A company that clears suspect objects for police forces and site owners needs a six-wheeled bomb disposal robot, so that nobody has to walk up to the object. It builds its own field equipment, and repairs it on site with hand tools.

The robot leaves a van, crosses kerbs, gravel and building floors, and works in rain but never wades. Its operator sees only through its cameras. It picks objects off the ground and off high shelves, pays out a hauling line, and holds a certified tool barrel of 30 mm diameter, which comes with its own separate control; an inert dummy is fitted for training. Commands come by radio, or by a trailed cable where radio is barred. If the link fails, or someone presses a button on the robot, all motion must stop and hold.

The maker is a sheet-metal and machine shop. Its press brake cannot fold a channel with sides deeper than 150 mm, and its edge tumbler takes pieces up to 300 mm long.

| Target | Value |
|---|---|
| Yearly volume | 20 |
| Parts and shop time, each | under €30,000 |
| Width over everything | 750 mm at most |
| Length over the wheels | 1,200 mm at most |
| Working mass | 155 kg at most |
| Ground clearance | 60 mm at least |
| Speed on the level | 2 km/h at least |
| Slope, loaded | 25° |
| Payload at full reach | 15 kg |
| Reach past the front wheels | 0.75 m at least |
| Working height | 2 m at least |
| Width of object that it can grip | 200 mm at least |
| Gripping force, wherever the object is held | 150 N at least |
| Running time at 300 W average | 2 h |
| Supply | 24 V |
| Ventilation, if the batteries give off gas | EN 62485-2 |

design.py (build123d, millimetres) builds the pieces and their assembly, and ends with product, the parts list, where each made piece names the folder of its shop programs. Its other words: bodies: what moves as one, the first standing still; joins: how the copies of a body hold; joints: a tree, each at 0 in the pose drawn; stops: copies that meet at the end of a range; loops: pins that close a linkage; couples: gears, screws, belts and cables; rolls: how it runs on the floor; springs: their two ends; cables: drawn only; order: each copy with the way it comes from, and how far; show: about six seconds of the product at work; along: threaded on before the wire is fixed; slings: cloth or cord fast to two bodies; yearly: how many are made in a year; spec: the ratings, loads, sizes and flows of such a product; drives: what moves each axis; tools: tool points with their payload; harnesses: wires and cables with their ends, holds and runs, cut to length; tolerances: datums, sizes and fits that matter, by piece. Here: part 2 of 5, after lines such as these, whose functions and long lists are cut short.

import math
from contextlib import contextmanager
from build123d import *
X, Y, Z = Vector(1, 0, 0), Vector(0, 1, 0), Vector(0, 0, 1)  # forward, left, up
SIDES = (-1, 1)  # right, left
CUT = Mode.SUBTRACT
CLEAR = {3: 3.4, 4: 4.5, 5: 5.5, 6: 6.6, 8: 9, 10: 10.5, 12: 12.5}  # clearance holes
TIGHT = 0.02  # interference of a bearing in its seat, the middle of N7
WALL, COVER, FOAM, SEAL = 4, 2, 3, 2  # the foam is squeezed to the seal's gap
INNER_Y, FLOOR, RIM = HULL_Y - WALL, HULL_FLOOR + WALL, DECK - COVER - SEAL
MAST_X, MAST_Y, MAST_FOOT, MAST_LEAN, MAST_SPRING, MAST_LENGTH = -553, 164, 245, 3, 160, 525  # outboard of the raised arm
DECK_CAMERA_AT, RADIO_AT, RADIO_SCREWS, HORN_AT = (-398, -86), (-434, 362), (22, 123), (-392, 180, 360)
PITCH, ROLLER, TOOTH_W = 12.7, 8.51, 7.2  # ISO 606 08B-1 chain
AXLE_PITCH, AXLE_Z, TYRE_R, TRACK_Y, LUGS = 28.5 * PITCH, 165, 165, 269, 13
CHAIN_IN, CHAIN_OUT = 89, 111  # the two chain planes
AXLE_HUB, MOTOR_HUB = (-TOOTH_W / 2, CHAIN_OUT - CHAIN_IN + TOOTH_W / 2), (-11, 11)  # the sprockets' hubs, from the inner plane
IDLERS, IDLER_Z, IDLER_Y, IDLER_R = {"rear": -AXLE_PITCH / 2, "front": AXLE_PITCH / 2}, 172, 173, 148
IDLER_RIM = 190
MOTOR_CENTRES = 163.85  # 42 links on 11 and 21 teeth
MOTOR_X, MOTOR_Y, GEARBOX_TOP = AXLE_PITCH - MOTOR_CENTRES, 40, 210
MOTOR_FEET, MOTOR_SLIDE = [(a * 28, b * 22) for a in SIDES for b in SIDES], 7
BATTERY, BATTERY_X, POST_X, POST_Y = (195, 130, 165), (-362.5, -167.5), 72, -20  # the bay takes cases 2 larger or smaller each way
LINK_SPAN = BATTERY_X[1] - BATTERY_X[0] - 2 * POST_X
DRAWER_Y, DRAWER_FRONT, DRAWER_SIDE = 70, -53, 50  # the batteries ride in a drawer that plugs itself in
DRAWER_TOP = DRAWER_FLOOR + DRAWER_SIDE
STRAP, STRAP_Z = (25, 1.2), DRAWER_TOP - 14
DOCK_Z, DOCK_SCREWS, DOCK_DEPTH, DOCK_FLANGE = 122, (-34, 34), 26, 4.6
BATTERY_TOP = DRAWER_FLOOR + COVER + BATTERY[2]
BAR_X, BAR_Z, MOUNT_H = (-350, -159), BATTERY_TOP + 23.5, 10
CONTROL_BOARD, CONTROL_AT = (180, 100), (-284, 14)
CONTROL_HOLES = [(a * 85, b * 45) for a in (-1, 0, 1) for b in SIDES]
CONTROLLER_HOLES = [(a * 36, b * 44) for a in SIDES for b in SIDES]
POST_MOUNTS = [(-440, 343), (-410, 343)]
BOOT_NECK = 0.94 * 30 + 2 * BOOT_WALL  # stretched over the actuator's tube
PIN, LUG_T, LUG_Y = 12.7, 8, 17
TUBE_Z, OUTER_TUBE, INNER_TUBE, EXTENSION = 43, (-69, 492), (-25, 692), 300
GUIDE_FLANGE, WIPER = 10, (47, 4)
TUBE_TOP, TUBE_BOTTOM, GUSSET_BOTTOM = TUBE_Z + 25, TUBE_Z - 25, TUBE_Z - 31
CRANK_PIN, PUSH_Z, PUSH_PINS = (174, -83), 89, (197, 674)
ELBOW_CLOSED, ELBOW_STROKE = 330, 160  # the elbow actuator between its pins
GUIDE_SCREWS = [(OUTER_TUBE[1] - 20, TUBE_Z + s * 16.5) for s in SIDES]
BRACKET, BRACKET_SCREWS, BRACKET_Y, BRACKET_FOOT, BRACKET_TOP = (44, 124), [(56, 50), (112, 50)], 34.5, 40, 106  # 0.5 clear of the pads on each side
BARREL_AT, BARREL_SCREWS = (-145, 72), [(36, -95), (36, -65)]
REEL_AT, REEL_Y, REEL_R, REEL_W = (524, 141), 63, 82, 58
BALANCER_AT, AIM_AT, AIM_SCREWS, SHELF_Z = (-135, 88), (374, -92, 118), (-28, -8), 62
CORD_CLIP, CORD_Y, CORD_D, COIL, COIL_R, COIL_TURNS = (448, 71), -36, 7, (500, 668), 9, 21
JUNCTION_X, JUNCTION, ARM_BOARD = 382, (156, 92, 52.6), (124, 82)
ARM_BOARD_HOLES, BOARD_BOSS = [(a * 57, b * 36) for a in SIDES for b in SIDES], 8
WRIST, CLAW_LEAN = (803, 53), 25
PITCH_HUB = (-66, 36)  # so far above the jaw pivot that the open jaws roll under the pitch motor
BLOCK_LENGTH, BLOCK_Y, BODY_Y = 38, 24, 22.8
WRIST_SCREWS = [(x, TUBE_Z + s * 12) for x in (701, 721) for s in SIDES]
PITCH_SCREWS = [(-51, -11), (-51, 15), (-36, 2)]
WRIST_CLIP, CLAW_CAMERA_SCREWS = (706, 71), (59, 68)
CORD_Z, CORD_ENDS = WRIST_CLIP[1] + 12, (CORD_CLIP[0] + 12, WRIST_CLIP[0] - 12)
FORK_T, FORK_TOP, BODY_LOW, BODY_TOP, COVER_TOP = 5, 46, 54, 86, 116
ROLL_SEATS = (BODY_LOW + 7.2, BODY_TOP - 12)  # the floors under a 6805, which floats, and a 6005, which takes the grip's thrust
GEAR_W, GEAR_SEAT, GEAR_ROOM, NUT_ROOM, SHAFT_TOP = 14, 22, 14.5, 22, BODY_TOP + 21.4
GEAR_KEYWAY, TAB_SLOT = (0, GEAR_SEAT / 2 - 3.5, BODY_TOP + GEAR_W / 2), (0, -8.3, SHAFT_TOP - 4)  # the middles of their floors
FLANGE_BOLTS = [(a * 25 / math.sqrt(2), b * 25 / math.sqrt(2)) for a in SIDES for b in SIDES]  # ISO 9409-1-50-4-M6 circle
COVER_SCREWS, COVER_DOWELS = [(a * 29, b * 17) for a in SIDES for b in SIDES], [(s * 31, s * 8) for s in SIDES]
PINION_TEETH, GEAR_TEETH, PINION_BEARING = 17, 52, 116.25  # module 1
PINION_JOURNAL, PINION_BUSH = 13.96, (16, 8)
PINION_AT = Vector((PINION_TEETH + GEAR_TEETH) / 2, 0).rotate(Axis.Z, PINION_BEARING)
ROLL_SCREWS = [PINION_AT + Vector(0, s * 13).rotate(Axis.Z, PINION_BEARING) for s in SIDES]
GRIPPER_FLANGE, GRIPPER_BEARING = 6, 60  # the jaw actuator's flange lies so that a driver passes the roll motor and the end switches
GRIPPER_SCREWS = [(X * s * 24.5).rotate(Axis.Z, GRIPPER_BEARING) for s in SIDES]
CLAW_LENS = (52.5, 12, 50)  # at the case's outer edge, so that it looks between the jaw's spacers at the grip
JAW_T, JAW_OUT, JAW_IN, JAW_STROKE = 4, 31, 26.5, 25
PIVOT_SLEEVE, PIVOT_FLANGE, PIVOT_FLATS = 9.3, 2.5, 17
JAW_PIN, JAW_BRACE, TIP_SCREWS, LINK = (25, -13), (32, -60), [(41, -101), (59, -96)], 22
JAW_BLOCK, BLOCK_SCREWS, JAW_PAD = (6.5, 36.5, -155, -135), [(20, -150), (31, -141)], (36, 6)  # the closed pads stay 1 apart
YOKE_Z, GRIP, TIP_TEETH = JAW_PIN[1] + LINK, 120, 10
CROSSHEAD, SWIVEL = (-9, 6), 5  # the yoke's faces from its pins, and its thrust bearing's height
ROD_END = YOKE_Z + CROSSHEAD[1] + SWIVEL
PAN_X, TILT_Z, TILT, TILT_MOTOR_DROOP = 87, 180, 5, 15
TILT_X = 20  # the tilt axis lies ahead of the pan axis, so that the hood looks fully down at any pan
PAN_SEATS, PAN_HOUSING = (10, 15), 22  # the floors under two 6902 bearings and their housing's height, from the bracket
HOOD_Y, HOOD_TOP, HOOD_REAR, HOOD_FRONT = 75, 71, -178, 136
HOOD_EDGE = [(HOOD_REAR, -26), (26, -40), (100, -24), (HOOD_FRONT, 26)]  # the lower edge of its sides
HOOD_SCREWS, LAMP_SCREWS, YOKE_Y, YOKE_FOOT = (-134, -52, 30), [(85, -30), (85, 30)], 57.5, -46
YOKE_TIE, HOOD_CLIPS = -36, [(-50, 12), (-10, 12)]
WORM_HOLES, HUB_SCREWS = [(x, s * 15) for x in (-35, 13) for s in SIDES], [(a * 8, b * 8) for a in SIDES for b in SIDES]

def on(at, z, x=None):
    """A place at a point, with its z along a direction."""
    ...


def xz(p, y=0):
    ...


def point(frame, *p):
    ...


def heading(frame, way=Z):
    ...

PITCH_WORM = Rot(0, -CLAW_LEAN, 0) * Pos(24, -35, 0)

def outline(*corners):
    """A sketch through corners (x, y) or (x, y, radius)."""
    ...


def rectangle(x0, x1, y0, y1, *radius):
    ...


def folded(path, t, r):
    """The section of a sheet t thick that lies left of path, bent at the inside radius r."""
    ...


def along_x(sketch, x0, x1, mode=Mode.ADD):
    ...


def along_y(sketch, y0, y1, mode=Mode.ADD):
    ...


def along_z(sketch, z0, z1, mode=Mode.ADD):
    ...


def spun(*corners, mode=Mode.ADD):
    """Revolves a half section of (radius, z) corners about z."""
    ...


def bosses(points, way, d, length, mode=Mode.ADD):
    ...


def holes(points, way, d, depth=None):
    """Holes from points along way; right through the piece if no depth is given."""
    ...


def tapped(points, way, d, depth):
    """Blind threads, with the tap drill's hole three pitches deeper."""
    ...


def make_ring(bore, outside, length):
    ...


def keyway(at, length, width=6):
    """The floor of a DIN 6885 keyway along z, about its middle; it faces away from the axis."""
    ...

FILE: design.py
def make_extension_tube():
    with BuildPart() as tube:
        bosses([(INNER_TUBE[0], 0, 0)], X, 40, INNER_TUBE[1] - INNER_TUBE[0])
        holes([(0, 0, 0)], X, 34)
        holes([(INNER_TUBE[0] + 15, 0, 0), (INNER_TUBE[1] - 15, 0, 0)], Y, 8)
    return tube.part


def make_stop_collar():
    return make_ring(40, 48, 8)


def make_front_guide():
    with BuildPart() as guide:
        along_z(rectangle(-27, 27, -27, 27, 7), -GUIDE_FLANGE, 0)
        along_z(rectangle(-21.9, 21.9, -21.9, 21.9, 3), 0, 34)
        holes([(0, 0)], Z, 40.3)
        holes([(0, 0, -GUIDE_FLANGE)], Z, *WIPER)
        for s in SIDES:
            holes([(s * 21.9, z - TUBE_Z, OUTER_TUBE[1] - x) for x, z in GUIDE_SCREWS], X * -s, 4, 21.9)
    return guide.part


def make_tail_slider():
    with BuildPart() as slider:  # square, so that the extension cannot turn
        along_z(rectangle(-21.8, 21.8, -21.8, 21.8, 4), -30, 0)
        spun((0, 0), (16.9, 0), (16.9, 29.6), (16.5, 30), (0, 30))
        holes([(0, 0, 15)], X, 8)
    return slider.part


def barrel_clamp_outline():
    y, z = BARREL_AT
    return outline((-52, TUBE_BOTTOM), (-52, 44, 6), (y + 38, 48, 7), (y + 38, z + 22, 2), (y - 22, z + 22, 21), (y - 22, z - 20, 18), (y + 20, z - 28, 12), (y + 36, TUBE_BOTTOM))


def make_barrel_clamp():
    y, z = BARREL_AT
    x = BARREL_SCREWS[0][0]
    with BuildPart() as clamp:
        along_x(barrel_clamp_outline(), x - 12, x + 12)
        holes([(0, y, z)], X, 30)
        along_x(rectangle(y, y + 40, z - 1, z + 1), x - 12, x + 12, CUT)
        holes([(x, y + 27, z)], Z, CLEAR[6], 22)
        tapped([(x, y + 27, z)], -Z, 6, 15)
        tapped([(*p, TUBE_BOTTOM) for p in BARREL_SCREWS], Z, 8, 15)
    return clamp.part


# ---------------------------------------------------------------- wrist and claw

def make_wrist_block():
    with BuildPart() as block:
        along_z(rectangle(-BLOCK_Y, BLOCK_Y, -22, 22, 2), -BLOCK_LENGTH, 0)
        spun((0, 0), (16.9, 0), (16.9, 29.6), (16.5, 30), (0, 30))
        holes([(0, 0, 15)], X, 8)
        for s in SIDES:
            tapped([(s * BLOCK_Y, z - TUBE_Z, INNER_TUBE[1] - x) for x, z in WRIST_SCREWS], X * -s, 6, 13)
    return block.part


def make_wrist_cheek():
    x, z = WRIST
    with BuildPart() as cheek:
        along_y(outline((693, 22, 3), (752, 22, 10), (x + 17, z - 12, 16.5), (x + 17, z + 15, 16.5), (722, 88, 6), (693, 78, 5)), -3, 3)
        holes([xz(WRIST)], Y, 18)
        holes([xz(p) for p in WRIST_SCREWS], Y, CLEAR[6])
        holes([xz(WRIST) + xz(p) for p in PITCH_SCREWS] + [xz(WRIST_CLIP)], Y, 5)
    return cheek.part


def gear_case_plan(tail=-35):
    """The plan of the closed, greased gear case that body and cover make between them."""
    with BuildSketch() as plan:
        add(rectangle(tail, 35, -BODY_Y, BODY_Y, 3))
        Circle(31)
        with Locations(PINION_AT):
            Circle(20)
        offset(amount=9)
        offset(amount=-9)
    return plan.sketch


def wrist_body_side():
    a, w = PITCH_HUB
    return outline((a - 14, w - 14, 13.5), (a + 14, w - 14, 13.5), (a + 14, BODY_LOW, 9), (35, BODY_LOW), (35, BODY_TOP), (-44, BODY_TOP, 6), (a - 14, 56, 15))


def make_wrist_body():
    low, high = (37 - TIGHT) / 2, (47 - TIGHT) / 2
    with BuildPart() as body:
        along_y(wrist_body_side(), -60, 60)
        along_z(gear_case_plan(PITCH_HUB[0] - 18), 0, COVER_TOP, Mode.INTERSECT)
        spun((0, BODY_LOW), (18.9, BODY_LOW), (low, BODY_LOW + 0.4), (low, ROLL_SEATS[0]), (17, ROLL_SEATS[0]), (17, ROLL_SEATS[1] - 1), (21, ROLL_SEATS[1] - 1), (21, ROLL_SEATS[1]),
             (high, ROLL_SEATS[1]), (high, BODY_TOP - 0.4), (23.9, BODY_TOP), (0, BODY_TOP), mode=CUT)
        holes([PINION_AT + Z * BODY_TOP], -Z, PINION_BUSH[0], PINION_BUSH[1] + 1)
        holes([(*p, BODY_TOP) for p in COVER_DOWELS], -Z, 4, 8)
        holes([xz(PITCH_HUB)], Y, 16)
        holes([xz(PITCH_HUB)], X, 6)
        tapped([(*p, BODY_TOP) for p in COVER_SCREWS], -Z, 4, 12)
        tapped([(35, -6, z) for z in CLAW_CAMERA_SCREWS], -X, 4, 8)
    return body.part


def make_gear_cover():
    with BuildPart() as cover:
        along_z(gear_case_plan(), BODY_TOP, COVER_TOP)
        holes([(0, 0, BODY_TOP)], Z, GEAR_TEETH + 4, GEAR_ROOM)
        holes([(0, 0, BODY_TOP)], Z, 38, NUT_ROOM)
        holes([PINION_AT + Z * BODY_TOP], Z, 34, GEAR_ROOM)
        holes([(0, 0)], Z, 20)  # for the jaw actuator's pilot
        holes(GRIPPER_SCREWS, Z, 5)
        holes([PINION_AT], Z, PINION_BUSH[0])
        holes([PINION_AT + Z * COVER_TOP], -Z, 20, 3)
        holes([(*p, BODY_TOP) for p in COVER_DOWELS], Z, 4, 6)
        holes(COVER_SCREWS, Z, CLEAR[4])
        holes(ROLL_SCREWS, Z, CLEAR[3])
    return cover.part


def make_roll_shaft():
    seat, neck = GEAR_SEAT / 2 - 0.02, BODY_TOP + GEAR_W - 2
    with BuildPart() as shaft:
        spun((6.5, FORK_TOP), (31.5, FORK_TOP), (31.5, BODY_LOW - 1), (14.3, BODY_LOW - 1), (14.3, BODY_LOW), (12.5, BODY_LOW), (12.5, BODY_TOP - 1),
             (12, BODY_TOP - 0.5), (seat, BODY_TOP - 0.5), (seat, neck - 0.4), (seat - 0.4, neck), (10, neck), (10, SHAFT_TOP - 0.6), (9.4, SHAFT_TOP), (6.5, SHAFT_TOP))
        holes(FLANGE_BOLTS, Z, 6)
        extrude(keyway(GEAR_KEYWAY, GEAR_W + 6), 6, mode=CUT)
        extrude(keyway(TAB_SLOT, 12, 4), 6, mode=CUT)  # for the MB4 washer's tab
    return shaft.part


def make_roll_spacer():
    return make_ring(25.2, 28.6, ROLL_SEATS[1] - BODY_LOW - 7)  # the locknut clamps the inner rings through it


def gear_outline(teeth):
    """Module 1 involute teeth, 20 degrees, with 0.08 of backlash; a tooth points along x."""
    pitch = teeth / 2
    base, root, tip = pitch * math.cos(math.radians(20)), pitch - 1.25, pitch + 1
    roll = lambda r: math.tan(math.acos(min(base / r, 1))) - math.acos(min(base / r, 1))
    half = lambda r: math.degrees((math.pi / 2 - 0.08) / teeth + roll(pitch) - roll(r))
    start = max(base, root)
    with BuildSketch() as sketch:
        with BuildLine():
            for k in range(teeth):
                at = lambda r, s, n=k: Vector(r, 0).rotate(Axis.Z, 360 * n / teeth + s * half(r))
                for s in SIDES:
                    ThreePointArc(at(start, s), at(pitch, s), at(tip, s))
                    if root < start:
                        Line(at(root, s), at(start, s))
                Line(at(tip, -1), at(tip, 1))
                Line(at(root, 1), at(root, -1, k + 1))
        make_face()
    return sketch.sketch


def make_roll_gear():
    with BuildPart() as gear:
        along_z(gear_outline(GEAR_TEETH), 1, GEAR_W)
        bosses([(0, 0)], Z, 31, 1)
        holes([(0, 0)], Z, GEAR_SEAT)
        along_z(rectangle(0, GEAR_SEAT / 2 + 2.8, -3, 3), 0, GEAR_W, CUT)  # DIN 6885 6 x 6 key
    return gear.part


def make_roll_pinion():
    """It runs in a bush at each end, so that the gearmotor's shaft carries only torque."""
    low, high = -PINION_BUSH[1], GEAR_W + PINION_BUSH[1]
    with BuildPart() as pinion:
        along_z(gear_outline(PINION_TEETH), 0, GEAR_W)
        bosses([(0, 0, low)], Z, PINION_JOURNAL, high - low)
        holes([(0, 0)], Z, 8.1)
        along_z(rectangle(0, 5, -1, 1), low, high, CUT)  # DIN 6885 2 x 2 key
    return pinion.part


def make_claw_cheek():
    y = JAW_OUT + 0.5 + FORK_T
    with BuildPart() as cheek:
        along_x(folded([(y, -40), (y, FORK_TOP), (0.2, FORK_TOP)], FORK_T, 1.5 * FORK_T), -40, 40)
        with BuildSketch(Plane.XZ):
            Circle(38)
            Rectangle(52, FORK_TOP, align=(Align.CENTER, Align.MIN))
        extrude(amount=y, both=True, mode=Mode.INTERSECT)
        holes([(0, 0, 0)], Y, 8.2)
        holes([(0, 0)], Z, 18)
        holes(FLANGE_BOLTS, Z, CLEAR[6])
    return cheek.part


def make_jaw_plate(face):
    """The black side plate of a jaw, countersunk on the face toward y = face."""
    seats = [xz(p, face * JAW_T / 2) for p in (JAW_PIN, JAW_BRACE, *TIP_SCREWS)]
    with BuildPart() as plate:
        along_y(outline((-20, 16, 14), (22, 16, 14), (38, -12, 20), (35, -49, 40), (76, -106, 2), (32, -117, 2), (22, -70, 30), (-12, -14, 20)), -JAW_T / 2, JAW_T / 2)
        holes([(0, 0, 0)], Y, 14)
        with Locations(*[on(p, Y * face) for p in seats]):
            CounterSinkHole(CLEAR[4] / 2, 4.5, counter_sink_angle=90)
    return plate.part


def make_outer_jaw_plate():
    return make_jaw_plate(-1)


def make_inner_jaw_plate():
    return make_jaw_plate(1)


def make_jaw_tip():
    with BuildPart() as tip:
        with BuildSketch(Plane.XZ):
            with BuildLine():
                Polyline((32, -117), (29, -94), (66, -85), (75, -106))
                ThreePointArc((75, -106), (48, -147), (-4, -168))
                Line((-4, -168), (-4, -158))
                bite = ThreePointArc((-4, -158), (19, -141), (32, -117))
            make_face()
            for k in range(1, TIP_TEETH + 1):  # serrations
                with Locations(bite @ (k / (TIP_TEETH + 3))):
                    Polygon((0, -1.7), (3, 1.3), (-3, 1.3), rotation=bite.tangent_angle_at(k / (TIP_TEETH + 3)), align=None, mode=CUT)
        extrude(amount=JAW_T / 2, both=True)
        holes([xz(p) for p in TIP_SCREWS + BLOCK_SCREWS], Y, CLEAR[4])
    return tip.part


def make_spacer(d, length):
    with BuildPart() as spacer:
        bosses([(0, 0)], Z, d, length)
        tapped([(0, 0, 0)], Z, 4, 10)
        tapped([(0, 0, length)], -Z, 4, 10)
    return spacer.part


def make_jaw_spacer():
    return make_spacer(11.94, JAW_OUT + JAW_IN - 2 * JAW_T)


def make_tip_spacer():
    return make_spacer(16, JAW_OUT + JAW_IN - 4 * JAW_T)


def make_jaw_block():
    y = (JAW_OUT + JAW_IN) / 2 - 2 * JAW_T
    with BuildPart() as block:  # backs the pad between a jaw's tips
        along_y(rectangle(*JAW_BLOCK), -y, y)
        for s in SIDES:
            tapped([xz(p, s * y) for p in BLOCK_SCREWS], Y * -s, 4, 10)
    return block.part


def make_jaw_pad():
    face, (w, t) = JAW_BLOCK[0], JAW_PAD
    with BuildPart() as pad:  # meets a flat side before the tips do, if the object is more than about 53 wide
        along_y(rectangle(face - t, face, *JAW_BLOCK[2:]), -w / 2, w / 2)
    return pad.part


def make_jaw_pivot():
    end = -PIVOT_SLEEVE - PIVOT_FLANGE
    with BuildPart() as pivot:  # a flanged sleeve that an M8 screw draws against the cheek, while a spanner holds its flats
        spun((4, 0), (6.67, 0), (6.97, -0.3), (6.97, -PIVOT_SLEEVE), (10, -PIVOT_SLEEVE), (10, end), (4, end))
        along_z(rectangle(-PIVOT_FLATS / 2, PIVOT_FLATS / 2, -11, 11), end, 0, Mode.INTERSECT)
    return pivot.part


def make_jaw_link():
    with BuildPart() as link:
        along_y(outline((-10, -9, 8), (10, -9, 8), (5, LINK + 5.5, 5), (-5, LINK + 5.5, 5)), -3, 3)
        holes([(0, 0, 0)], Y, 12)
        holes([(0, 0, LINK)], Y, 6.1)
    return link.part


def make_claw_yoke():
    with BuildPart() as yoke:  # swivels under the push rod on a thrust bearing
        with BuildSketch(Plane.XY.offset(CROSSHEAD[0])):
            Rectangle(66, 20)
            with Locations(*[(s * 33, 0) for s in SIDES]):
                SlotOverall(40, 6.4, mode=CUT)
        extrude(amount=CROSSHEAD[1] - CROSSHEAD[0])
        holes([(0, 0)], Z, 8)
        holes([(s * JAW_PIN[0], 0, 0) for s in SIDES], Y, 6)
    return yoke.part


# ---------------------------------------------------------------- camera head

TILT_MOTOR = Pos(TILT_X, 0, 0) * Rot(0, -TILT_MOTOR_DROOP, 0) * on((0, YOKE_Y - 3, 0), Y)


def make_bracket_pad():
    with BuildPart() as pad:  # keeps the bracket's screws out of the slider's way
        along_y(rectangle(-10, 10, -10, 10, 2), -3, 3)
        holes([(0, 0, 0)], Y, 5)
    return pad.part


def make_pan_bracket():
    with BuildPart() as bracket:
        along_x(folded([(BRACKET_Y, BRACKET_TOP), (-BRACKET_Y, BRACKET_TOP), (-BRACKET_Y, BRACKET_FOOT)], 3, 4), *BRACKET)
        holes([xz(p) for p in BRACKET_SCREWS], Y, 6)
        holes([(PAN_X + a, b) for a, b in WORM_HOLES], Z, CLEAR[4])
        holes([(PAN_X, 0)], Z, 14)
    return bracket.part


def make_pan_bracket_side():
    with BuildPart() as side:
        along_y(rectangle(*BRACKET, BRACKET_FOOT, BRACKET_TOP - 3), BRACKET_Y - 3, BRACKET_Y)
        holes([xz(p) for p in BRACKET_SCREWS], Y, 6)
    return side.part


def make_pan_housing():
    with BuildPart() as housing:
        along_z(rectangle(-41, 21, -21, 21, 6), 0, PAN_HOUSING)
        seat = (28 - TIGHT) / 2
        spun((0, 0), (14.4, 0), (seat, 0.4), (seat, PAN_SEATS[0]), (12.5, PAN_SEATS[0]), (12.5, PAN_SEATS[1]), (seat, PAN_SEATS[1]),
             (seat, PAN_HOUSING - 0.4), (14.4, PAN_HOUSING), (0, PAN_HOUSING), mode=CUT)
        holes(WORM_HOLES, Z, CLEAR[4])
    return housing.part


def flatted_bore():
    with BuildSketch() as bore:
        Circle(4.03)
        add(rectangle(3.03, 5, -4, 4), mode=CUT)
    return bore.sketch


def make_pan_hub():
    """The head's spindle: its bearings carry the head, a circlip keeps it down, and the motor's flat only turns it."""
    top, groove = TILT_Z + YOKE_FOOT - BRACKET_TOP, PAN_SEATS[0] - 7.1
    with BuildPart() as hub:
        spun((0, 0.3), (7.1, 0.3), (7.5, 0.7), (7.5, groove - 1.1), (7.15, groove - 1.1), (7.15, groove), (7.5, groove), (7.5, PAN_HOUSING), (9, PAN_HOUSING),
             (9, PAN_HOUSING + 0.5), (15, PAN_HOUSING + 0.5), (15, top), (0, top))
        along_z(flatted_bore(), 0, top, CUT)
        holes(HUB_SCREWS, Z, 4)
    return hub.part


def make_tilt_yoke():
    with BuildPart() as yoke:
        along_x(folded([(-YOKE_Y, 26), (-YOKE_Y, YOKE_FOOT), (YOKE_Y, YOKE_FOOT), (YOKE_Y, 26)], 3, 4), -45, TILT_X + 22)
        holes([point(TILT_MOTOR, *p) for p in WORM_HOLES], Y, CLEAR[4], 3)
        holes([(TILT_X, 0, 0)], Y, 14, YOKE_Y)
        holes([(TILT_X, 0, 0)], -Y, 12, YOKE_Y)
        holes(HUB_SCREWS, Z, CLEAR[4])
        holes([(YOKE_TIE, s * 4.5) for s in SIDES], Z, 4.5)  # for a cable tie
    return yoke.part


def make_tilt_bar():
    with BuildPart() as bar:
        along_y(rectangle(-145, 42, -10, 10), -6, 6)
        holes([(x, 0, 0) for x in HOOD_SCREWS], Y, 4)
        holes([(TILT_X, 0, 0)], Y, 8)
        holes([(TILT_X, 0, 0)], Z, 4, 10)
    return bar.part


def make_camera_hood():
    with BuildPart() as hood:
        along_x(folded([(HOOD_Y, -45), (HOOD_Y, HOOD_TOP), (-HOOD_Y, HOOD_TOP), (-HOOD_Y, -45)], COVER, COVER), HOOD_REAR, HOOD_FRONT)
        along_y(outline(*HOOD_EDGE, (HOOD_FRONT, -45), (HOOD_REAR, -45)), -HOOD_Y, HOOD_Y, CUT)
        holes([(x, 0, 0) for x in HOOD_SCREWS], Y, 5)
        holes(LAMP_SCREWS, Z, CLEAR[4])
        holes(HOOD_CLIPS, Z, CLEAR[5])
        holes([SOCKETS["Spotlight"][0].position], Z, 17)  # the spotlight's plug
    return hood.part


def hood_end(low):
    """An end wall of the hood. Below it the hood is open, and passes over its mount as it tilts."""
    y, z = HOOD_Y - COVER, HOOD_TOP - COVER
    return outline((-y, low), (y, low), (y, z, COVER), (-y, z, COVER))


def make_hood_front():
    with BuildPart() as front:
        along_x(hood_end(26), HOOD_FRONT - COVER, HOOD_FRONT)
        along_x(rectangle(-56, 56, 36, 62, 4), HOOD_FRONT - COVER, HOOD_FRONT, CUT)
    return front.part


def make_hood_back():
    with BuildPart() as back:
        along_x(hood_end(53), 0, COVER)
    return back.part


def make_camera_window():
    with BuildPart() as window:
        along_x(rectangle(-63, 63, 30, 67, 3), -2, 0)
    return window.part


# ---------------------------------------------------------------- bought units

# The sockets of bought units, each as place, kind and pins: JST PH in the hull, sealed M8 and M12 outside; the wrist's units come with potted leads
SOCKETS = {
    "Drive motor": (on((219, 0, 2), Z), "JST PH", 2), "Drive controller": (on((0, 38, 16), Y), "JST PH", 3), "Contactor": (on((-30, 0, 16), -X), "JST PH", 2),
    "Head motor": (on((18, 11, -16), X), "M8", 5), "Extension actuator": (on((44, 0, 15), -Z), "M12 power", 5), "Spotlight": (on((54, 24, 0), -Z), "M8", 3),
    "Zoom camera": (on((66, 0, -10), -X), "M8", 4), "Aiming camera": (on((-40, 0, 16), -X), "M8", 3),
}


def receptacle(unit):
    place, kind, pins = SOCKETS[unit]
    with Locations(place):
        if kind == "M8":
            Cylinder(4.2, 14.4, mode=CUT)
        elif kind == "M12 power":
            Cylinder(6.2, 18.4, mode=CUT)
            with Locations((0, 0, -5.5)), PolarLocations(3, pins):
                Cylinder(0.75, 8)
        else:
            Box(2 * pins + 2.2, 4.9, 9.4, mode=CUT)


def make_tyre():
    half = [(76, 42), (88, 44), (106, 59, 24), (128, 56), (138, 50), (146, 39), (153, 16)]
    inside = [(76, 36), (90, 38), (108, 51), (130, 47), (140, 35), (147, 15)]
    both = lambda side: side + [(r, -z, *rest) for r, z, *rest in side[::-1]]
    with BuildPart() as lug:
        spun((150, -14), (150, 15), (143, 37), (134, 49), (122, 53), (125, 60), (146, 60), (TYRE_R, 30), (TYRE_R, -14))
        with BuildSketch(Plane.YZ.offset(-170)):
            with BuildLine():
                ThreePointArc((-35, 2), (-8, 32), (8, 66))
                Line((8, 66), (23, 66))
                ThreePointArc((23, 66), (5, 27), (-26, -7))
                Line((-26, -7), (-35, 2))
            make_face()
        extrude(amount=50, mode=Mode.INTERSECT)
    with BuildPart() as tyre:
        spun(*both(half), *both(inside)[::-1])
        add([Rot(0, 0, 180 / LUGS * (k - 0.6)) * (lug.part.mirror(Plane.XY) if k % 2 else lug.part) for k in range(2 * LUGS)], clean=False)
    return tyre.part


def make_rim():
    with BuildPart() as rim:  # 6 inch bead seat
        spun((10, -37), (17, -37), (17, 6), (38, 12), (50, 6), (73.5, 6), (73.5, -44, 3), (85, -47), (85, -51), (87.5, -51), (87.5, -43.95), (76, -42),
             (76, 42), (87.5, 43.95), (87.5, 51), (85, 51), (85, 47), (73.5, 44, 3), (73.5, 26), (68, 22), (66, 9, 5), (51, 9, 6), (39, 19, 6), (17, 19), (17, 34), (10, 34))
        along_z(rectangle(-3, 3, 0, 12.8), -37, 34, CUT)
        holes([(57, 0, 9)], -Z, 8, 3)
    return rim.part


def make_valve():
    with BuildPart() as valve:
        bosses([(0, 0, -3)], Z, 8, 10)
        bosses([(0, 0, 5)], (-0.45, 0, 1), 7, 30)
    return valve.part


def make_idler_tyre():
    bore = IDLER_RIM / 2 - 2.5  # stretched on its rim, and squeezed 1 mm by each disc
    with BuildPart() as tyre:
        spun((bore, -23), (109, -23), (109, -25), (IDLER_R - 14, -25, 4), (IDLER_R - 14, 25, 4), (109, 25), (109, 23), (bore, 23))
        for s in SIDES:
            with Locations((0, 0, s * 13.5)):
                with PolarLocations(IDLER_R - 11, 18, 5 * s):
                    Box(20, 26, 21)
    return tyre.part


def pitch_radius(teeth):
    return PITCH / 2 / math.sin(math.pi / teeth)


def make_sprocket(hub, *rims):
    """One hub from z to z, with a rim in each chain plane. A gap of the first rim points along x, the keyway along y."""
    w = TOOTH_W / 2
    with BuildPart() as sprocket:
        for k, teeth in enumerate(rims):
            r, z = pitch_radius(teeth), k * (CHAIN_OUT - CHAIN_IN)
            spun((10, z - w), (r - 3, z - w), (r + 3, z + 1.5 - w), (r + 3, z + w - 1.5), (r - 3, z + w), (10, z + w))
            with BuildSketch(Plane.XY.offset(z - w)):
                with PolarLocations(r, teeth, 180 * k):
                    Circle(ROLLER / 2 + 0.05)
                    Polygon((-1.5, -4), (5, -7.2), (5, 7.2), (-1.5, 4), align=None)
            extrude(amount=TOOTH_W, mode=CUT)
        boss = min(pitch_radius(rims[0]) - 7, 18)
        spun((10, hub[0]), (boss, hub[0]), (boss, hub[1]), (10, hub[1]))
        along_z(rectangle(-3, 3, 0, 12.8), *hub, CUT)
    return sprocket.part


def make_axle_sprocket():
    return make_sprocket(AXLE_HUB, 17)


def make_twin_sprocket():
    return make_sprocket(AXLE_HUB, 17, 17)


def make_drive_sprocket():
    return make_sprocket(AXLE_HUB, 21, 17)


def make_motor_sprocket():
    return make_sprocket(MOTOR_HUB, 11)


def make_chain(n1, n2, centres, links, phase):
    r1, r2 = pitch_radius(n1), pitch_radius(n2)
    lean = math.degrees(math.asin((r2 - r1) / centres))
    up, far = Y.rotate(Axis.Z, lean), X * centres
    wrap, run = n1 * (90 - lean) / 360, centres * math.cos(math.radians(lean)) / PITCH
    rollers = []
    for k in range(links):
        s = min(k + phase, links - k - phase)
        if s < wrap:
            p = (X * -r1).rotate(Axis.Z, -360 * s / n1)
        elif s < wrap + run:
            p = up * r1 + X.rotate(Axis.Z, lean) * (s - wrap) * PITCH
        else:
            p = far + (X * r2).rotate(Axis.Z, 360 * (links / 2 - s) / n2)
        rollers.append((p.X, p.Y if k + phase <= links / 2 else -p.Y, -3.9))
    with BuildPart() as chain:
        with BuildSketch(Plane.XY.offset(3.9), Plane.XY.offset(-7.3)):
            for edge, mode in ((5.9, Mode.ADD), (-5.9, CUT)):
                a, b = up * (r1 + edge), far + up * (r2 + edge)
                with BuildLine():
                    Line(a, b)
                    ThreePointArc(b, far + X * (r2 + edge), (b.X, -b.Y))
                    Line((b.X, -b.Y), (a.X, -a.Y))
                    ThreePointArc((a.X, -a.Y), X * -(r1 + edge), a)
                make_face(mode=mode)
        extrude(amount=3.4)
        bosses(rollers, Z, ROLLER, 7.8)
    return chain.part


def make_axle_chain():
    return make_chain(17, 17, AXLE_PITCH, 74, 0)


def make_motor_chain():
    return make_chain(11, 21, MOTOR_CENTRES, 42, 0.5)


def make_drive_motor():
    with BuildPart() as motor:  # worm box, motor and brake
        along_y(rectangle(-42, 42, FLOOR - AXLE_Z, GEARBOX_TOP - AXLE_Z, 6), -36, 36)
        bosses([(42, 0, -31)], X, 76, 160)
        bosses([(202, 0, -31)], X, 66, 34)
        holes([(0, 0, 0)], Y, 25.06)
        holes([(*p, FLOOR - AXLE_Z) for p in MOTOR_FEET], Z, 8, 18)
        holes([(*p, GEARBOX_TOP - AXLE_Z) for p in MOTOR_FEET], -Z, 6, 12)
        receptacle("Drive motor")
    return motor.part


def make_drive_shaft():
    seat, end = CHAIN_IN + MOTOR_HUB[0] - MOTOR_Y, CHAIN_IN + 10.5 - MOTOR_Y
    with BuildPart() as shaft:
        spun((0, -35), (12.5, -35), (12.5, seat), (10, seat), (10, end), (0, end))
        along_z(rectangle(-3, 3, 0, 12.5), seat, end)
        holes([(0, 0, end)], -Z, 8, 18)
    return shaft.part


def make_battery():
    l, w, h = BATTERY
    with BuildPart() as battery:  # U1 case
        along_z(rectangle(-l / 2, l / 2, -w / 2, w / 2, 5), 0, h)
        fillet(battery.edges().group_by(Axis.Z)[0], 3)
        bosses([(s * POST_X, POST_Y, h) for s in SIDES], Z, 16, 3)
        holes([(s * POST_X, POST_Y, h + 3) for s in SIDES], -Z, 6, 14)
    return battery.part


def make_terminal_fuse():
    with BuildPart() as fuse:  # sits on the post or stud that feeds it
        along_z(rectangle(-42, 10, -11, 11, 3), 0, 2)
        along_z(rectangle(-40, -20, -10, 10, 2), 2, 14)
        bosses([(-30, 0, 14)], Z, 6, 10)
        holes([(0, 0)], Z, CLEAR[6])
    return fuse.part


def make_fuse_cover():
    with BuildPart() as cover:  # soft; it grips the holder's base, and the cable leaves by its snout
        along_y(outline((-43.5, -2), (11.5, -2), (11.5, 8, 2), (-16, 8), (-16, 26, 2), (-43.5, 26, 2)), -12.5, 12.5)
        along_y(rectangle(-40, -20, 10, 26, 2), 0, 30)
        along_y(outline((-42, -2), (10, -2), (10, 6.5), (-17.5, 6.5), (-17.5, 24.8), (-42, 24.8)), -10.8, 10.8, CUT)
        along_y(rectangle(-38.5, -21.5, -2, 24.8), 0, 30, CUT)
    return cover.part


def make_link_cover():
    with BuildPart() as cover:  # soft; it grips the link's edge
        for width, top, mode in ((23, 8, Mode.ADD), (19.6, 6.5, CUT)):
            with BuildSketch(Plane.XY.offset(-2)):
                SlotCenterToCenter(LINK_SPAN, width)
            extrude(amount=top + 2, mode=mode)
    return cover.part


def make_post_boot():
    with BuildPart() as boot:  # soft; it grips the post, and covers the lug
        spun((0, -3), (10, -3), (10, 12, 3), (0, 12))
        along_x(rectangle(-8.5, 8.5, -1, 12, 1), 0, 30)
        holes([(0, 0, -3)], Z, 15.6, 13.8)
        along_x(rectangle(-7, 7, -1, 10.8), 0, 30, CUT)
    return boot.part


def make_battery_strap():
    """It goes over the battery, and each end through a slot in the drawer's side and back."""
    (w, t), y = STRAP, BATTERY[1] / 2
    with BuildPart() as strap:
        along_x(rectangle(-y - t, y + t, STRAP_Z - t, BATTERY_TOP + t), -w / 2, w / 2)
        along_x(rectangle(-y, y, STRAP_Z - t, BATTERY_TOP), -w / 2, w / 2, CUT)
        for s in SIDES:
            along_x(rectangle(s * y, s * (DRAWER_Y + t), STRAP_Z - t, DRAWER_TOP + t), -w / 2, w / 2)
            along_x(rectangle(s * (y + t), s * DRAWER_Y, STRAP_Z, DRAWER_TOP), -w / 2, w / 2, CUT)
        along_z(rectangle(-16, 16, -58, -26, 3), BATTERY_TOP, BATTERY_TOP + 9)  # the buckle
    return strap.part


def make_dock_half():
    """One half of the drawer's connector; it faces x."""
    with BuildPart() as half:
        along_x(rectangle(-40, 40, -10, 10, 3), 0, DOCK_FLANGE)
        along_x(rectangle(-28, 28, -12, 14, 3), 0, DOCK_DEPTH)
        holes([(0, y, 0) for y in DOCK_SCREWS], X, 5)
    return half.part


def make_drawer_plug():
    with BuildPart() as plug:  # on the hull, where its bare pins and studs are dead once the pack is out
        add(make_dock_half())
        bosses([(DOCK_DEPTH / 2, s * 18, 14) for s in SIDES], Z, 6, 13)
        bosses([(DOCK_DEPTH, s * 14, 0) for s in SIDES], X, 12, 14)
        chamfer(plug.edges().group_by(Axis.X)[-1], 3)
    return plug.part


def make_drawer_socket():
    with BuildPart() as socket:  # on the pack, with sunk contacts that are crimped to their cables inside it
        add(make_dock_half())
        holes([(DOCK_DEPTH, s * 14, 0) for s in SIDES], -X, 12.04, 15)
    return socket.part


def make_contactor():
    with BuildPart() as contactor:
        along_z(rectangle(-45, 45, -12, 12, 4), 0, 3)
        along_z(rectangle(-30, 30, -19, 19, 4), 0, 28)
        bosses([(s * 18, 0, 28) for s in SIDES], Z, 6, 12)
        holes([(s * 38, 0) for s in SIDES], Z, CLEAR[4])
        receptacle("Contactor")
    return contactor.part


def make_drive_controller():
    with BuildPart() as controller:
        along_z(rectangle(-42, 42, -50, 50, 3), 0, 3)
        along_z(rectangle(-42, 42, -38, 38, 3), 3, 34)
        with Locations((0, 0, 31)):
            with GridLocations(0, 8, 1, 8):
                Box(84, 4, 6, mode=CUT)
        holes(CONTROLLER_HOLES, Z, CLEAR[4])
        receptacle("Drive controller")
    return controller.part

def make_rubber_mount():
    with BuildPart() as mount:
        spun((0, -10), (2, -10), (2, 0), (7.5, 0), (7.5, MOUNT_H), (2, MOUNT_H), (2, MOUNT_H - 4), (0, MOUNT_H - 4))
    return mount.part


def make_stop_button():
    with BuildPart() as button:
        spun((0, -14), (11, -14), (11, 0), (14.75, 0), (14.75, 11), (10, 11), (10, 20), (20, 20), (20, 39, 9), (0, 39))
        along_z(rectangle(-7, 7, -7, 7), -20, -14)
        along_z(rectangle(-7.5, 7.5, -3, 3), -20, -18)  # barbs
    return button.part


def make_stop_contacts():
    with BuildPart() as block:  # clips onto the button behind the panel
        along_z(rectangle(-19, 19, -14, 14, 2), -24, -14)
        along_z(rectangle(-19, 19, -5, 5), -47, -24)
        along_z(rectangle(-7, 7, -7, 7), -20, -14, CUT)
        along_z(rectangle(-10, 10, -3, 3), -20, -18, CUT)
        for s in SIDES:  # frees a latch for each barb
            along_z(rectangle(s * 8.2, s * 10, -11, 11), -20, -14, CUT)
    return block.part


def make_isolator():
    with BuildPart() as isolator:  # goes through its panel from behind
        spun((0, -26), (22, -26, 3), (22, 0), (11, 0), (11, 16), (0, 16))
        along_z(rectangle(-3, 3, -10, 10, 2), 16, 36)
        bosses([(s * 12, 0, -26) for s in SIDES], -Z, 6, 10)
    return isolator.part


def make_panel_socket(body, thread):
    """A sealed circular socket: its body goes through the wall, and a plug or cap screws on its thread."""
    with BuildPart() as socket:
        spun((0, -9), (body / 2, -9), (body / 2, 0), (body / 2 + 3.5, 0), (body / 2 + 3.5, 4), (thread / 2, 4), (thread / 2, 13), (0, 13))
    return socket.part


def make_cable_plug(thread, length):
    r = thread / 2 + 2
    with BuildPart() as plug:
        spun((thread / 2, 5), (r, 5), (r, 19), (r - 1.5, 19), (r - 1.5, 21), (r - 0.5, 21), (r - 0.5, length - 14), (r - 3, length - 10), (r - 3, length), (0, length), (0, 13), (thread / 2, 13))
    return plug.part


def make_socket_cap():
    with BuildPart() as cap:
        spun((6, 5), (9, 5), (9, 18, 1.5), (0, 18), (0, 13), (6, 13))
    return cap.part


def make_radio():
    with BuildPart() as radio:
        along_y(rectangle(-42, 42, 0, 150, 5), -34, 0)
        along_y(rectangle(-43, 43, 52, 53.5), -34, -33, CUT)  # the terminal cover's seam
        holes([(0, 0, z) for z in RADIO_SCREWS], -Y, 5, 9)
        holes([(12, -17, 150)], -Z, 6, 8)
    return radio.part


def make_aerial():
    with BuildPart() as aerial:
        spun((0, -6), (3, -6), (3, 0), (5, 0), (5, 46, 2), (0, 46))
        bosses([(0, 0, 44)], (-0.11, 0, 1), 4, 188)
    return aerial.part


def make_horn():
    with BuildPart() as horn:
        spun((0, 0), (26, 0, 8), (30, 40), (38, 92), (42, 94), (42, 106), (38, 106), (24, 50), (12, 50), (12, 96, 8), (0, 96))
        along_x(rectangle(-29, -5, -58, 24, 4), -46, -42)
        bosses([(-42, -14, 13)], X, 16, 26)
        holes([(-46, -17, x - HORN_AT[0]) for x, _ in POST_MOUNTS], X, CLEAR[6], 4)
    return horn.part


def make_deck_camera():
    with BuildPart() as camera:
        bosses([(-20, 0, 19)], X, 30, 42)
        fillet(camera.edges().filter_by(GeomType.CIRCLE), 3)
        holes([(22, 0, 19)], -X, 16, 5)
        spun((0, -10), (6, -10), (6, 0), (9, 0), (9, 8), (0, 8))
    return camera.part


def make_shackle():
    with BuildPart() as shackle:
        with BuildLine(Plane.YZ) as bow:
            Line((13, 0), (13, -62))
            ThreePointArc((13, -62), (0, -75), (-13, -62))
            Line((-13, -62), (-13, 0))
        with BuildSketch():
            with Locations((0, 13)):
                Circle(4)
        sweep(path=bow.wire())
        bosses([(0, y, 0) for y in (-18, 8)], Y, 17, 10)
        holes([(0, 0, 0)], Y, 8)
    return shackle.part


def make_shackle_pin():
    with BuildPart() as pin:
        spun((0, -37), (4, -37), (4, 0), (6.5, 0), (6.5, 2), (0, 2))
        along_y(rectangle(-6, 6, 0, 12, 4), -2, 2)
    return pin.part


def make_mast_spring():
    """A close-wound spring on a stem; it lets the mast yield backward under a low obstacle."""
    coils = [corner for z in range(64, MAST_SPRING - 12, 4) for corner in ((10.5, z), (12, z + 1.2), (12, z + 2.8))]
    with BuildPart() as spring:
        spun((0, 0), (8, 0), (8, 54), (11, 54), (11, 63), *coils, (10.5, MAST_SPRING - 12), (8, MAST_SPRING - 12), (8, 72), (0, 72))
    return spring.part


def make_mast_ferrule():
    with BuildPart() as ferrule:
        spun((0, -20), (8, -20), (8, -12), (11, -12), (11, 0, 1), (4, 0), (4, 14), (0, 14))
    return ferrule.part


def make_mast_eye():
    with BuildPart() as eye:
        with Locations(on((0, 0, 15), X)):
            Torus(11, 3)
        spun((0, -12), (3, -12), (3, 0), (8, 0), (6, 5), (0, 5))
    return eye.part


def make_actuator_rod(d, length, eye, pin):
    """The rod from its eye's centre down to the screw nut."""
    with BuildPart() as rod:
        spun((0, -length), (d / 2 + 1.5, -length), (d / 2 + 1.5, 20 - length), (d / 2, 20 - length), (d / 2, -32), (0, -32))
        spun((0, -32), (eye / 2, -32), (eye / 2, eye / 2, 4), (0, eye / 2))
        holes([(0, 0, 0)], Y, pin)
    return rod.part


def actuator_bore(d, start, stroke):
    """The room in which the nut travels, and the rod's guide beyond it."""
    holes([(0, 0, start)], Z, d + 3.2, stroke + 20)
    holes([(0, 0, start)], Z, d + 0.1, 1000)


def make_shoulder_actuator():
    with BuildPart() as actuator:
        with BuildSketch(Plane.XY.offset(-200)):  # gearbox, motor and trunnions
            with Locations((0, 22.5)):
                SlotCenterToCenter(45, 46, rotation=90)
        extrude(amount=43)
        bosses([(0, 45, -157)], Z, 42, 90)
        bosses([(0, 0, -157)], Z, 30, 358)
        Box(38, 43, 28)
        bosses([(0, -34, 0)], Y, PIN - 0.05, 68)
        actuator_bore(22, -154, 305)
    return actuator.part


def make_shoulder_rod():
    return make_actuator_rod(22, 454, 25, PIN)


def make_rod_wiper():
    return make_ring(22.1, 29, 8)


def make_boot_clamp():
    with BuildPart() as clamp:
        add(make_ring(BOOT_NECK - 0.4, BOOT_NECK + 1.2, 12))
        along_z(rectangle(-BOOT_NECK / 2 - 4, -BOOT_NECK / 2, -4, 4, 1), 1, 11)  # the crimped ear
    return clamp.part


def make_elbow_actuator():
    with BuildPart() as actuator:
        along_z(outline((26, -28, 18), (26, 28, 18), (-83, 34, 30), (-83, -34, 30)), 20, 66)
        chamfer(actuator.edges().group_by(Axis.Z)[0], 4)
        along_y(outline((-12, 20), (-12, -12, 11.5), (12, -12, 11.5), (12, 20)), -12.5, 12.5)
        bosses([(-50, 0, 66)], Z, 56, 116)
        bosses([(-50, 0, z) for z in (84, 150, 166)], Z, 60, 7)
        spun((0, 66), (20, 66), (20, 78), (17, 80), (17, 258), (19, 258), (19, 270), (0, 270))
        holes([(0, 0, 0)], Y, PIN)
        actuator_bore(25, 70, ELBOW_STROKE)
    return actuator.part


def make_elbow_rod():
    return make_actuator_rod(25, ELBOW_CLOSED - 70, 25, PIN)


def make_extension_actuator():
    with BuildPart() as actuator:
        with BuildSketch(Plane.XY.offset(15)):
            with Locations((18, 0)):
                SlotCenterToCenter(36, 42)
        extrude(amount=36)
        bosses([(36, 0, 51)], Z, 34, 80)
        bosses([(0, 0, 51)], Z, 31, 345)
        bosses([(0, 0, -10)], Z, 20, 25)
        along_z(rectangle(-3.1, 3.1, -11, 11), -10, 12, CUT)
        holes([(0, 0, 0)], X, 8)
        actuator_bore(20, 53, EXTENSION)
        receptacle("Extension actuator")
    return actuator.part


def make_extension_rod():
    with BuildPart() as rod:
        add(make_actuator_rod(20, PUSH_PINS[1] - PUSH_PINS[0] - 53, 20, 8))
        along_z(rectangle(-11, 11, -3.1, 3.1), -12, 10, CUT)
    return rod.part


def make_pitch_motor():
    with BuildPart() as motor:
        bosses([point(PITCH_WORM, 0, 0, 56)], heading(PITCH_WORM), 38, 58)
        fillet(motor.edges().filter_by(GeomType.CIRCLE), 4)
        bosses([point(PITCH_WORM, 0, 0, -16)], heading(PITCH_WORM), 20, 73)
        along_y(outline((-59, -20, 6), (19, -19, 18), (19, 19, 18), (-59, 24, 6)), -6, 0)
        bosses([(0, -6, 0)], -Y, 54, 40)
        with Locations(on((0, -46, 0), Y)):  # pockets between the cover's ribs
            with PolarLocations(20, 12):
                Cylinder(3.2, 6, mode=CUT)
        holes([(0, 0, 0)], Y, 16.04)
        holes([xz(p) for p in PITCH_SCREWS], Y, CLEAR[5])
    return motor.part


def make_pitch_shaft():
    with BuildPart() as shaft:
        bosses([(0, -77, 0)], Y, 15.97, 108)
        bosses([(0, -77, 0)], -Y, 10, 8)
        chamfer(shaft.edges().filter_by(GeomType.CIRCLE), 1)
        bosses([(-11, -81, 0)], X, 3, 22)  # the pin that keeps the ribbed cover's hub on
        holes([(0, 0, 0)], X, 6)
    return shaft.part


def make_roll_motor():
    with BuildPart() as motor:  # gearhead, motor and brake
        spun((4.03, -2), (9.97, -2), (9.97, 0), (16, 0), (16, 42), (13, 42), (13, 78), (14, 78), (14, 98, 2), (0, 98), (0, 12), (8.1, 12), (8.1, 8), (4.03, 8))
        holes([(0, s * 13) for s in SIDES], Z, 3, 6)
    return motor.part


def make_roll_motor_shaft():
    with BuildPart() as shaft:  # with its key
        spun((0, -32), (3.99, -32), (3.99, 8.02), (8, 8.02), (8, 11.98), (0, 11.98))
        along_z(rectangle(0, 4.8, -0.99, 0.99), -31, -9)
    return shaft.part


def make_jaw_actuator():
    with BuildPart() as actuator:
        with BuildSketch():
            Circle(15.5)
            add(Rot(0, 0, GRIPPER_BEARING) * outline((30, -5, 4), (30, 5, 4), (6, 14), (-6, 14), (-30, 5, 4), (-30, -5, 4), (-6, -14), (6, -14)))
        extrude(amount=GRIPPER_FLANGE)
        holes(GRIPPER_SCREWS, Z, CLEAR[5])
        spun((0, -6), (9.48, -6), (9.98, -5.5), (9.98, 0), (15, 0), (15, 26), (14.5, 26.5), (15, 27), (15, 78), (20, 80), (20, 114, 4), (9, 114), (9, 124, 2), (0, 124))
        along_z(rectangle(-30, -12, -14, 6, 3), 84, 116)  # end switch housing
        holes([(0, 0, 2)], Z, 16.2, JAW_STROKE + 10)
        holes([(0, 0, 2)], -Z, 12.1, 10)
    return actuator.part


def make_jaw_push_rod():
    with BuildPart() as rod:
        spun((0, ROD_END), (6, ROD_END), (6, COVER_TOP + 2), (8, COVER_TOP + 2), (8, COVER_TOP + 12), (0, COVER_TOP + 12))
        holes([(0, 0, ROD_END)], Z, 6, 13)
    return rod.part


def make_swivel_screw():
    with BuildPart() as screw:
        spun((0, 5.5), (6.5, 5.5), (6.5, 0), (3.97, 0), (3.97, -20.1), (3, -20.1), (3, -31), (0, -31))
        socket(4, 5.5, 3)
    return screw.part


def make_claw_camera():
    lens, aim = Vector(CLAW_LENS) - X * 35, (Z * -GRIP - CLAW_LENS).normalized()
    with BuildPart() as camera:
        along_z(rectangle(0, 22, 0, 24, 2), 50, 90)
        along_x(rectangle(-12, 4, 54, 74, 2), 0, 3)
        bosses([lens - aim * 2], aim, 7, 4)
        holes([(7, 12, 50)], Z, 9, 2)  # the lamp
        holes([(0, -6, z) for z in CLAW_CAMERA_SCREWS], X, CLEAR[4])
    return camera.part


def make_head_motor():
    with BuildPart() as motor:
        along_z(rectangle(-40, 18, -20, 20, 3), -33, 0)
        bosses([(-40, 0, -16.5)], -X, 31, 52)
        bosses([(0, 0)], Z, 13, 1)
        holes([(0, 0, 1)], -Z, 8.06, 31)
        holes([(0, 0, -12)], -Z, 20.2, 8)
        holes(WORM_HOLES, -Z, 4, 7)
        receptacle("Head motor")
    return motor.part


def make_head_motor_shaft():
    with BuildPart() as shaft:  # with a flat toward x
        bosses([(0, 0, -29)], Z, 7.98, 47)
        bosses([(0, 0, -12.02)], -Z, 20, 7.96)  # the worm wheel
        along_z(rectangle(3, 5, -4, 4), 3, 18, CUT)
    return shaft.part


def make_zoom_camera():
    with BuildPart() as camera:
        along_x(rectangle(-25, 25, -44, 0, 3), 66, 118)
        along_z(rectangle(77, 93, -36, 36, 3), -3, 0)
        bosses([(118, 0, -20)], X, 32, 11)
        holes(LAMP_SCREWS, Z, CLEAR[4])
        receptacle("Zoom camera")
    return camera.part


def make_spotlight():
    with BuildPart() as lamp:
        along_x(rectangle(-36, 36, 0, 66, 3), 44, 118)
        along_z(rectangle(58, 76, -48, 48, 4), 0, 2)  # the foot, with a rivet at each end
        bosses([(67, s * 42, 2) for s in SIDES], Z, 7, 2)
        holes(LAMP_SCREWS, Z, 4, 8)
        receptacle("Spotlight")
    return lamp.part


def make_spotlight_bezel():
    with BuildPart() as bezel:
        spun((22, 0), (32, 0), (32, 16, 4), (25, 16), (22, 10))
    return bezel.part


def make_spotlight_lens():
    with BuildPart() as lens:
        spun((0, 0), (22, 0), (22, 8), (10, 12, 20), (0, 12))
    return lens.part


def make_aiming_camera():
    with BuildPart() as camera:
        along_y(outline((-40, 0), (36, 0), (36, 31), (60, 32), (60, 34), (-40, 34)), -19, 19)
        along_x(rectangle(-17, 17, 2, 32), 30, 60, CUT)
        bosses([(30, 0, 17)], X, 22, 4)
        holes([(a, 0) for a in AIM_SCREWS], Z, 5, 9)
        receptacle("Aiming camera")
    return camera.part


def make_reel_line():
    turns = 16
    with BuildPart() as line:
        with BuildSketch(Plane.XZ):
            add(rectangle(30, 72, -REEL_W / 2, REEL_W / 2))
            with Locations((72, 0)):
                with GridLocations(0, REEL_W / turns, 1, turns):
                    Circle(1.5)
        revolve(axis=Axis.Z)
    return line.part


def make_coiled_cord():
    """It feeds the wrist, and stretches with the extension between two moulded boots."""
    with BuildPart() as cord:
        with BuildLine() as path:
            coil = Helix((COIL[1] - COIL[0]) / COIL_TURNS, COIL[1] - COIL[0], COIL_R, (0, 0, COIL[0]))
            Spline((0, 0, CORD_ENDS[0]), (0, 0, COIL[0] - 22), (0, -COIL_R, COIL[0] - 5), coil @ 0, tangents=[Z, coil % 0])
            Spline(coil @ 1, (0, COIL_R, COIL[1] + 5), (0, 0, CORD_ENDS[1]), tangents=[coil % 1, Z])
        with BuildSketch(Plane.XY.offset(CORD_ENDS[0])):
            Circle(CORD_D / 2)
        sweep(path=path.wire())
    return cord.part


def make_cord_boot():
    with BuildPart() as boot:
        spun((0, -12), (3.8, -12), (4.5, -7), (4.5, 7), (3.8, 12), (0, 12))
    return boot.part


def make_cable_balancer():
    with BuildPart() as balancer:
        spun((0, 0), (42, 0, 4), (42, 26, 4), (35, 26), (35, 29), (27, 29), (27, 32), (18, 32), (18, 35), (0, 35))
        holes([(0, 0)], Z, 6, 12)
    return balancer.part


def make_barrel():
    with BuildPart() as barrel:  # the outside of an inert dummy
        bosses([(0, 0)], Z, 30, 612)
    return barrel.part


def make_barrel_block():
    with BuildPart() as block:
        along_z(rectangle(-26, 28, -31, 39, 4), -58, 0)
        along_x(rectangle(8, 9.5, -58, 0), -26, -25, CUT)
        holes([(-26, 24, z) for z in (-44, -14)], X, 7, 3)
        bosses([(0, 0, -58)], -Z, 28, 45)
    return block.part


def make_barrel_cap():
    with BuildPart() as cap:
        spun((15, -6), (23, -6, 2), (23, 6, 3), (6, 6), (6, 0), (15, 0))
    return cap.part


def make_inline_plug(d, length):
    with BuildPart() as plug:
        spun((0, 0), (d / 2 - 3, 0), (d / 2 - 2, 16), (d / 2, 18), (d / 2, length / 2), (d / 2 - 0.6, length / 2 + 0.6), (d / 2, length / 2 + 1.2), (d / 2, length, 1.5), (0, length))
    return plug.part


def make_wrist_connector():
    return make_inline_plug(17, 108)


def make_accessory_plug():
    return make_inline_plug(13, 60)


def make_board(size, mounting):
    with BuildPart() as board:
        along_z(rectangle(-size[0] / 2, size[0] / 2, -size[1] / 2, size[1] / 2), 0, 1.6)
        holes(mounting, Z, 3.2)
    return board.part


def make_control_board():
    return make_board(CONTROL_BOARD, CONTROL_HOLES)


def make_arm_board():
    return make_board(ARM_BOARD, ARM_BOARD_HOLES)


# ---------------------------------------------------------------- standard parts

def hexagon(flats):
    with BuildSketch() as sketch:
        RegularPolygon(flats / 2, 6, major_radius=False)
    return sketch.sketch


def socket(flats, top, depth):
    along_z(hexagon(flats), top - depth, top, CUT)


def make_button_screw(d, length):
    head, key = {3: (5.7, 2), 4: (7.6, 2.5), 5: (9.5, 3), 6: (10.5, 4), 8: (14, 5)}[d]
    with BuildPart() as screw:
        spun((0, -length), (d / 2, -length), (d / 2, 0), (head / 2, 0), (head / 2, 0.1 * d), (0.4 * head, 0.36 * d), (0.22 * head, 0.55 * d), (0, 0.55 * d))
        socket(key, 0.55 * d, 0.35 * d)
    return screw.part


def make_cap_screw(d, length):
    head, key = {3: (5.5, 2.5), 4: (7, 3), 5: (8.5, 4), 6: (10, 5), 8: (13, 6), 12: (18, 10)}[d]
    with BuildPart() as screw:
        spun((0, -length), (d / 2, -length), (d / 2, 0), (head / 2, 0), (head / 2, d), (0, d))
        socket(key, d, d / 2)
    return screw.part


def make_hex_bolt(d, length):
    flats, height = {6: (10, 4), 8: (13, 5.3)}[d]
    with BuildPart() as bolt:
        along_z(hexagon(flats), 0, height)
        bosses([(0, 0)], -Z, d, length)
    return bolt.part


def make_countersunk_screw(d, length):
    with BuildPart() as screw:
        spun((0, -length), (d / 2, -length), (d / 2, -0.62 * d), (1.12 * d, 0), (0, 0))
        socket(2.5, 0, 1.8)
    return screw.part


def make_set_screw(d, length):
    with BuildPart() as screw:
        bosses([(0, 0)], -Z, d, length)
        socket(d / 2, 0, 0.4 * d)
    return screw.part


def make_wing_screw():
    with BuildPart() as screw:
        spun((0, -12), (2.5, -12), (2.5, 0), (5.5, 0), (4, 5), (0, 5))
        along_y(outline((-4, 1), (4, 1), (12, 7, 2), (8, 12, 2), (2, 5), (-2, 5), (-8, 12, 2), (-12, 7, 2)), -1, 1)
    return screw.part


def make_nut(d, flats, height):
    with BuildPart() as nut:
        along_z(hexagon(flats), 0, height)
        holes([(0, 0)], Z, d)
    return nut.part


def make_lock_nut(d, flats, height):
    with BuildPart() as nut:
        add(make_nut(d, flats, height))
        spun((d / 2, height), (0.47 * flats, height), (0.4 * flats, height + 0.3 * d), (d / 2, height + 0.3 * d))
    return nut.part


def make_flanged(bore, outside, length, flange, thickness):
    """A bush or clinch nut: the flange stands on z = 0, the body hangs below."""
    with BuildPart() as part:
        spun((bore / 2, -length), (outside / 2, -length), (outside / 2, 0), (flange / 2, 0), (flange / 2, thickness), (bore / 2, thickness))
    return part.part


def make_e_clip(groove, outside, thickness):
    with BuildPart() as clip:
        add(make_ring(groove, outside, thickness))
        along_z(rectangle(0, outside, -0.4 * groove, 0.4 * groove), 0, thickness, CUT)
    return clip.part


def make_circlip(groove, outside, thickness):
    with BuildPart() as clip:
        add(make_ring(groove, outside, thickness))
        along_z(rectangle(0, outside, -1, 1), 0, thickness, CUT)
    return clip.part


def make_dowel(d, length):
    with BuildPart() as dowel:
        bosses([(0, 0)], Z, d, length)
        chamfer(dowel.edges().filter_by(GeomType.CIRCLE), 0.5)
    return dowel.part


def make_key(size, length):
    with BuildPart() as key:
        with BuildSketch():
            SlotOverall(length, size)
        extrude(amount=size)
    return key.part


def make_square_key(size, length):
    with BuildPart() as key:
        Box(length, size, size, align=(Align.CENTER, Align.CENTER, Align.MIN))
    return key.part


def make_tab_washer():
    with BuildPart() as washer:
        add(make_ring(20.1, 36, 1))
        along_z(rectangle(-1.95, 1.95, -11, -8.5), 0, 1)
        with PolarLocations(18, 11):
            Box(8, 4, 4, mode=CUT)
    return washer.part


def make_cover_standoff():
    with BuildPart() as standoff:
        along_z(hexagon(5.5), 0, 40)
        bosses([(0, 0)], -Z, 3, 6)
        holes([(0, 0, 40)], -Z, 3, 7)
    return standoff.part


def make_board_boss():
    with BuildPart() as boss:
        bosses([(0, 0)], Z, 6, BOARD_BOSS)
        holes([(0, 0, BOARD_BOSS)], -Z, 3, 6)
    return boss.part


def make_cable_gland(bore):
    with BuildPart() as gland:
        spun((0, -6), (8, -6), (8, 7), (9.5, 7), (9.5, 21, 3), (0, 21))
        along_z(hexagon(18), 0, 5)
        holes([(0, 0)], Z, bore)
    return gland.part


def make_breather():
    with BuildPart() as breather:
        spun((0, -8), (6, -8), (6, 0), (11, 0), (11, 5, 2), (0, 5))
        holes([(0, 0, 5)], -Z, 4, 1)
    return breather.part


def make_tube_insert():
    with BuildPart() as insert:
        along_z(rectangle(-25, 25, -25, 25, 5), 0, 4)
        chamfer(insert.edges().group_by(Axis.Z)[-1], 1.5)
        along_z(rectangle(-22.02, 22.02, -22.02, 22.02, 3), -12, 0)
        along_z(rectangle(-19, 19, -19, 19, 2), -12, 0, CUT)
    return insert.part


def make_cable_clip(bore):
    """A rubber-lined P-clip: its screw is at the origin, and the cable runs along x."""
    with BuildPart() as clip:
        along_z(outline((-6, 12), (-6, -6, 5), (6, -6, 5), (6, 12)), 0, 1.6)
        bosses([(-6, 12, 6)], X, 12, 12)
        holes([(0, 12, 6)], X, bore)
        holes([(0, 0)], Z, 5.3)
    return clip.part


def make_tie_mount():
    with BuildPart() as mount:
        along_z(rectangle(-9.5, 9.5, -9.5, 9.5, 2), 0, 1.5)
        along_z(rectangle(-5, 5, -3, 3), 1.5, 5)
        along_y(rectangle(-2.5, 2.5, 1.5, 3.5), -3, 3, CUT)
    return mount.part


# ---------------------------------------------------------------- parts list

SHEET, ALLOY, STEEL, STAINLESS, ACETAL = "aluminium 5052-H32", "aluminium 6061-T6", "mild steel S235", "stainless steel 304", "acetal (POM)"
BLUE, BLACK = "#16224a paint", "#17181b paint"


def made(material, finish, *names):
    return {name: {"folder": name.lower().replace(" ", "_"), "material": material, "finish": finish} for name in names}


def bought(what, material, finish, grams, *threads):
    return {"bought": what, "material": material, "finish": finish, "grams": grams, "threads": sum(threads, [])}


def thread(d, points, way, depth, male=False, pitch=None):
    pitch = pitch or {3: 0.5, 4: 0.7, 5: 0.8, 6: 1, 8: 1.25, 12: 1.75}[d]
    return [{"male": male, "d": d, "pitch": pitch, "from": Vector(p), "to": Vector(p) + way * depth} for p in points]


WHEEL = "drive wheel 13 x 5.00-6, chevron tyre on a keyed steel rim, bore 20"
DRIVE_MOTOR = "worm gear motor 24 V 400 W 3000 rpm, gearbox 40:1, 35 N m, with 2 N m spring brake and suppressor"
LIFTER = "electric linear actuator 24 V, 2200 N, 17 mm/s, stroke 305, trunnion mount, end switches, potentiometer, suppressor"
ELBOW_UNIT = "electric ball screw actuator 24 V, 4400 N, 18 mm/s, stroke 160, closed 330, load brake, end switches, potentiometer, suppressor, IP66"
PUSHER = "electric linear actuator 24 V, 900 N, 25 mm/s, 4.1 A, stroke 300, self-locking, end switches, potentiometer, suppressor, IP66"
PITCHER = "worm and planetary gear motor 24 V 30 W, 1.7 rpm, 40 N m, self-locking, adjustable end switches, potentiometer on its output, suppressor, IP65"
ROLL_UNIT = "planetary gear motor 32 mm, 24 V 20 W, 15 rpm, 5.2 N m, with spring brake 24 V 3 W and suppressor, IP65"
SWIVEL_BEARING = "thrust ball bearing F8-16M, 8 x 16 x 5"
GRIPPER = "in-line electric linear actuator 24 V, 3000 N, 4 mm/s, 2.3 A, stroke 25, front flange with pilot 20, self-locking, end switches, suppressor, IP65"
HEAD_UNIT = "worm gear motor 24 V 2.5 rpm, 3.5 N m, 58 x 40, shaft 8 mm, end switches, magnetic absolute encoder 360 degrees with 0 to 5 V output, suppressor, IP65"
RADIO = "radio modem with video transmitter and two-way audio, 12 V 8 W, IP65, with whip aerial"  # where radio is barred, a tether's line unit takes its plug
LAMP = "LED spotlight 24 V 10 W, IP67"
CORD = "coiled cord 6 x 0.25 and 7 x 0.14 with mini coax, PUR, extends to 700, with moulded boots"
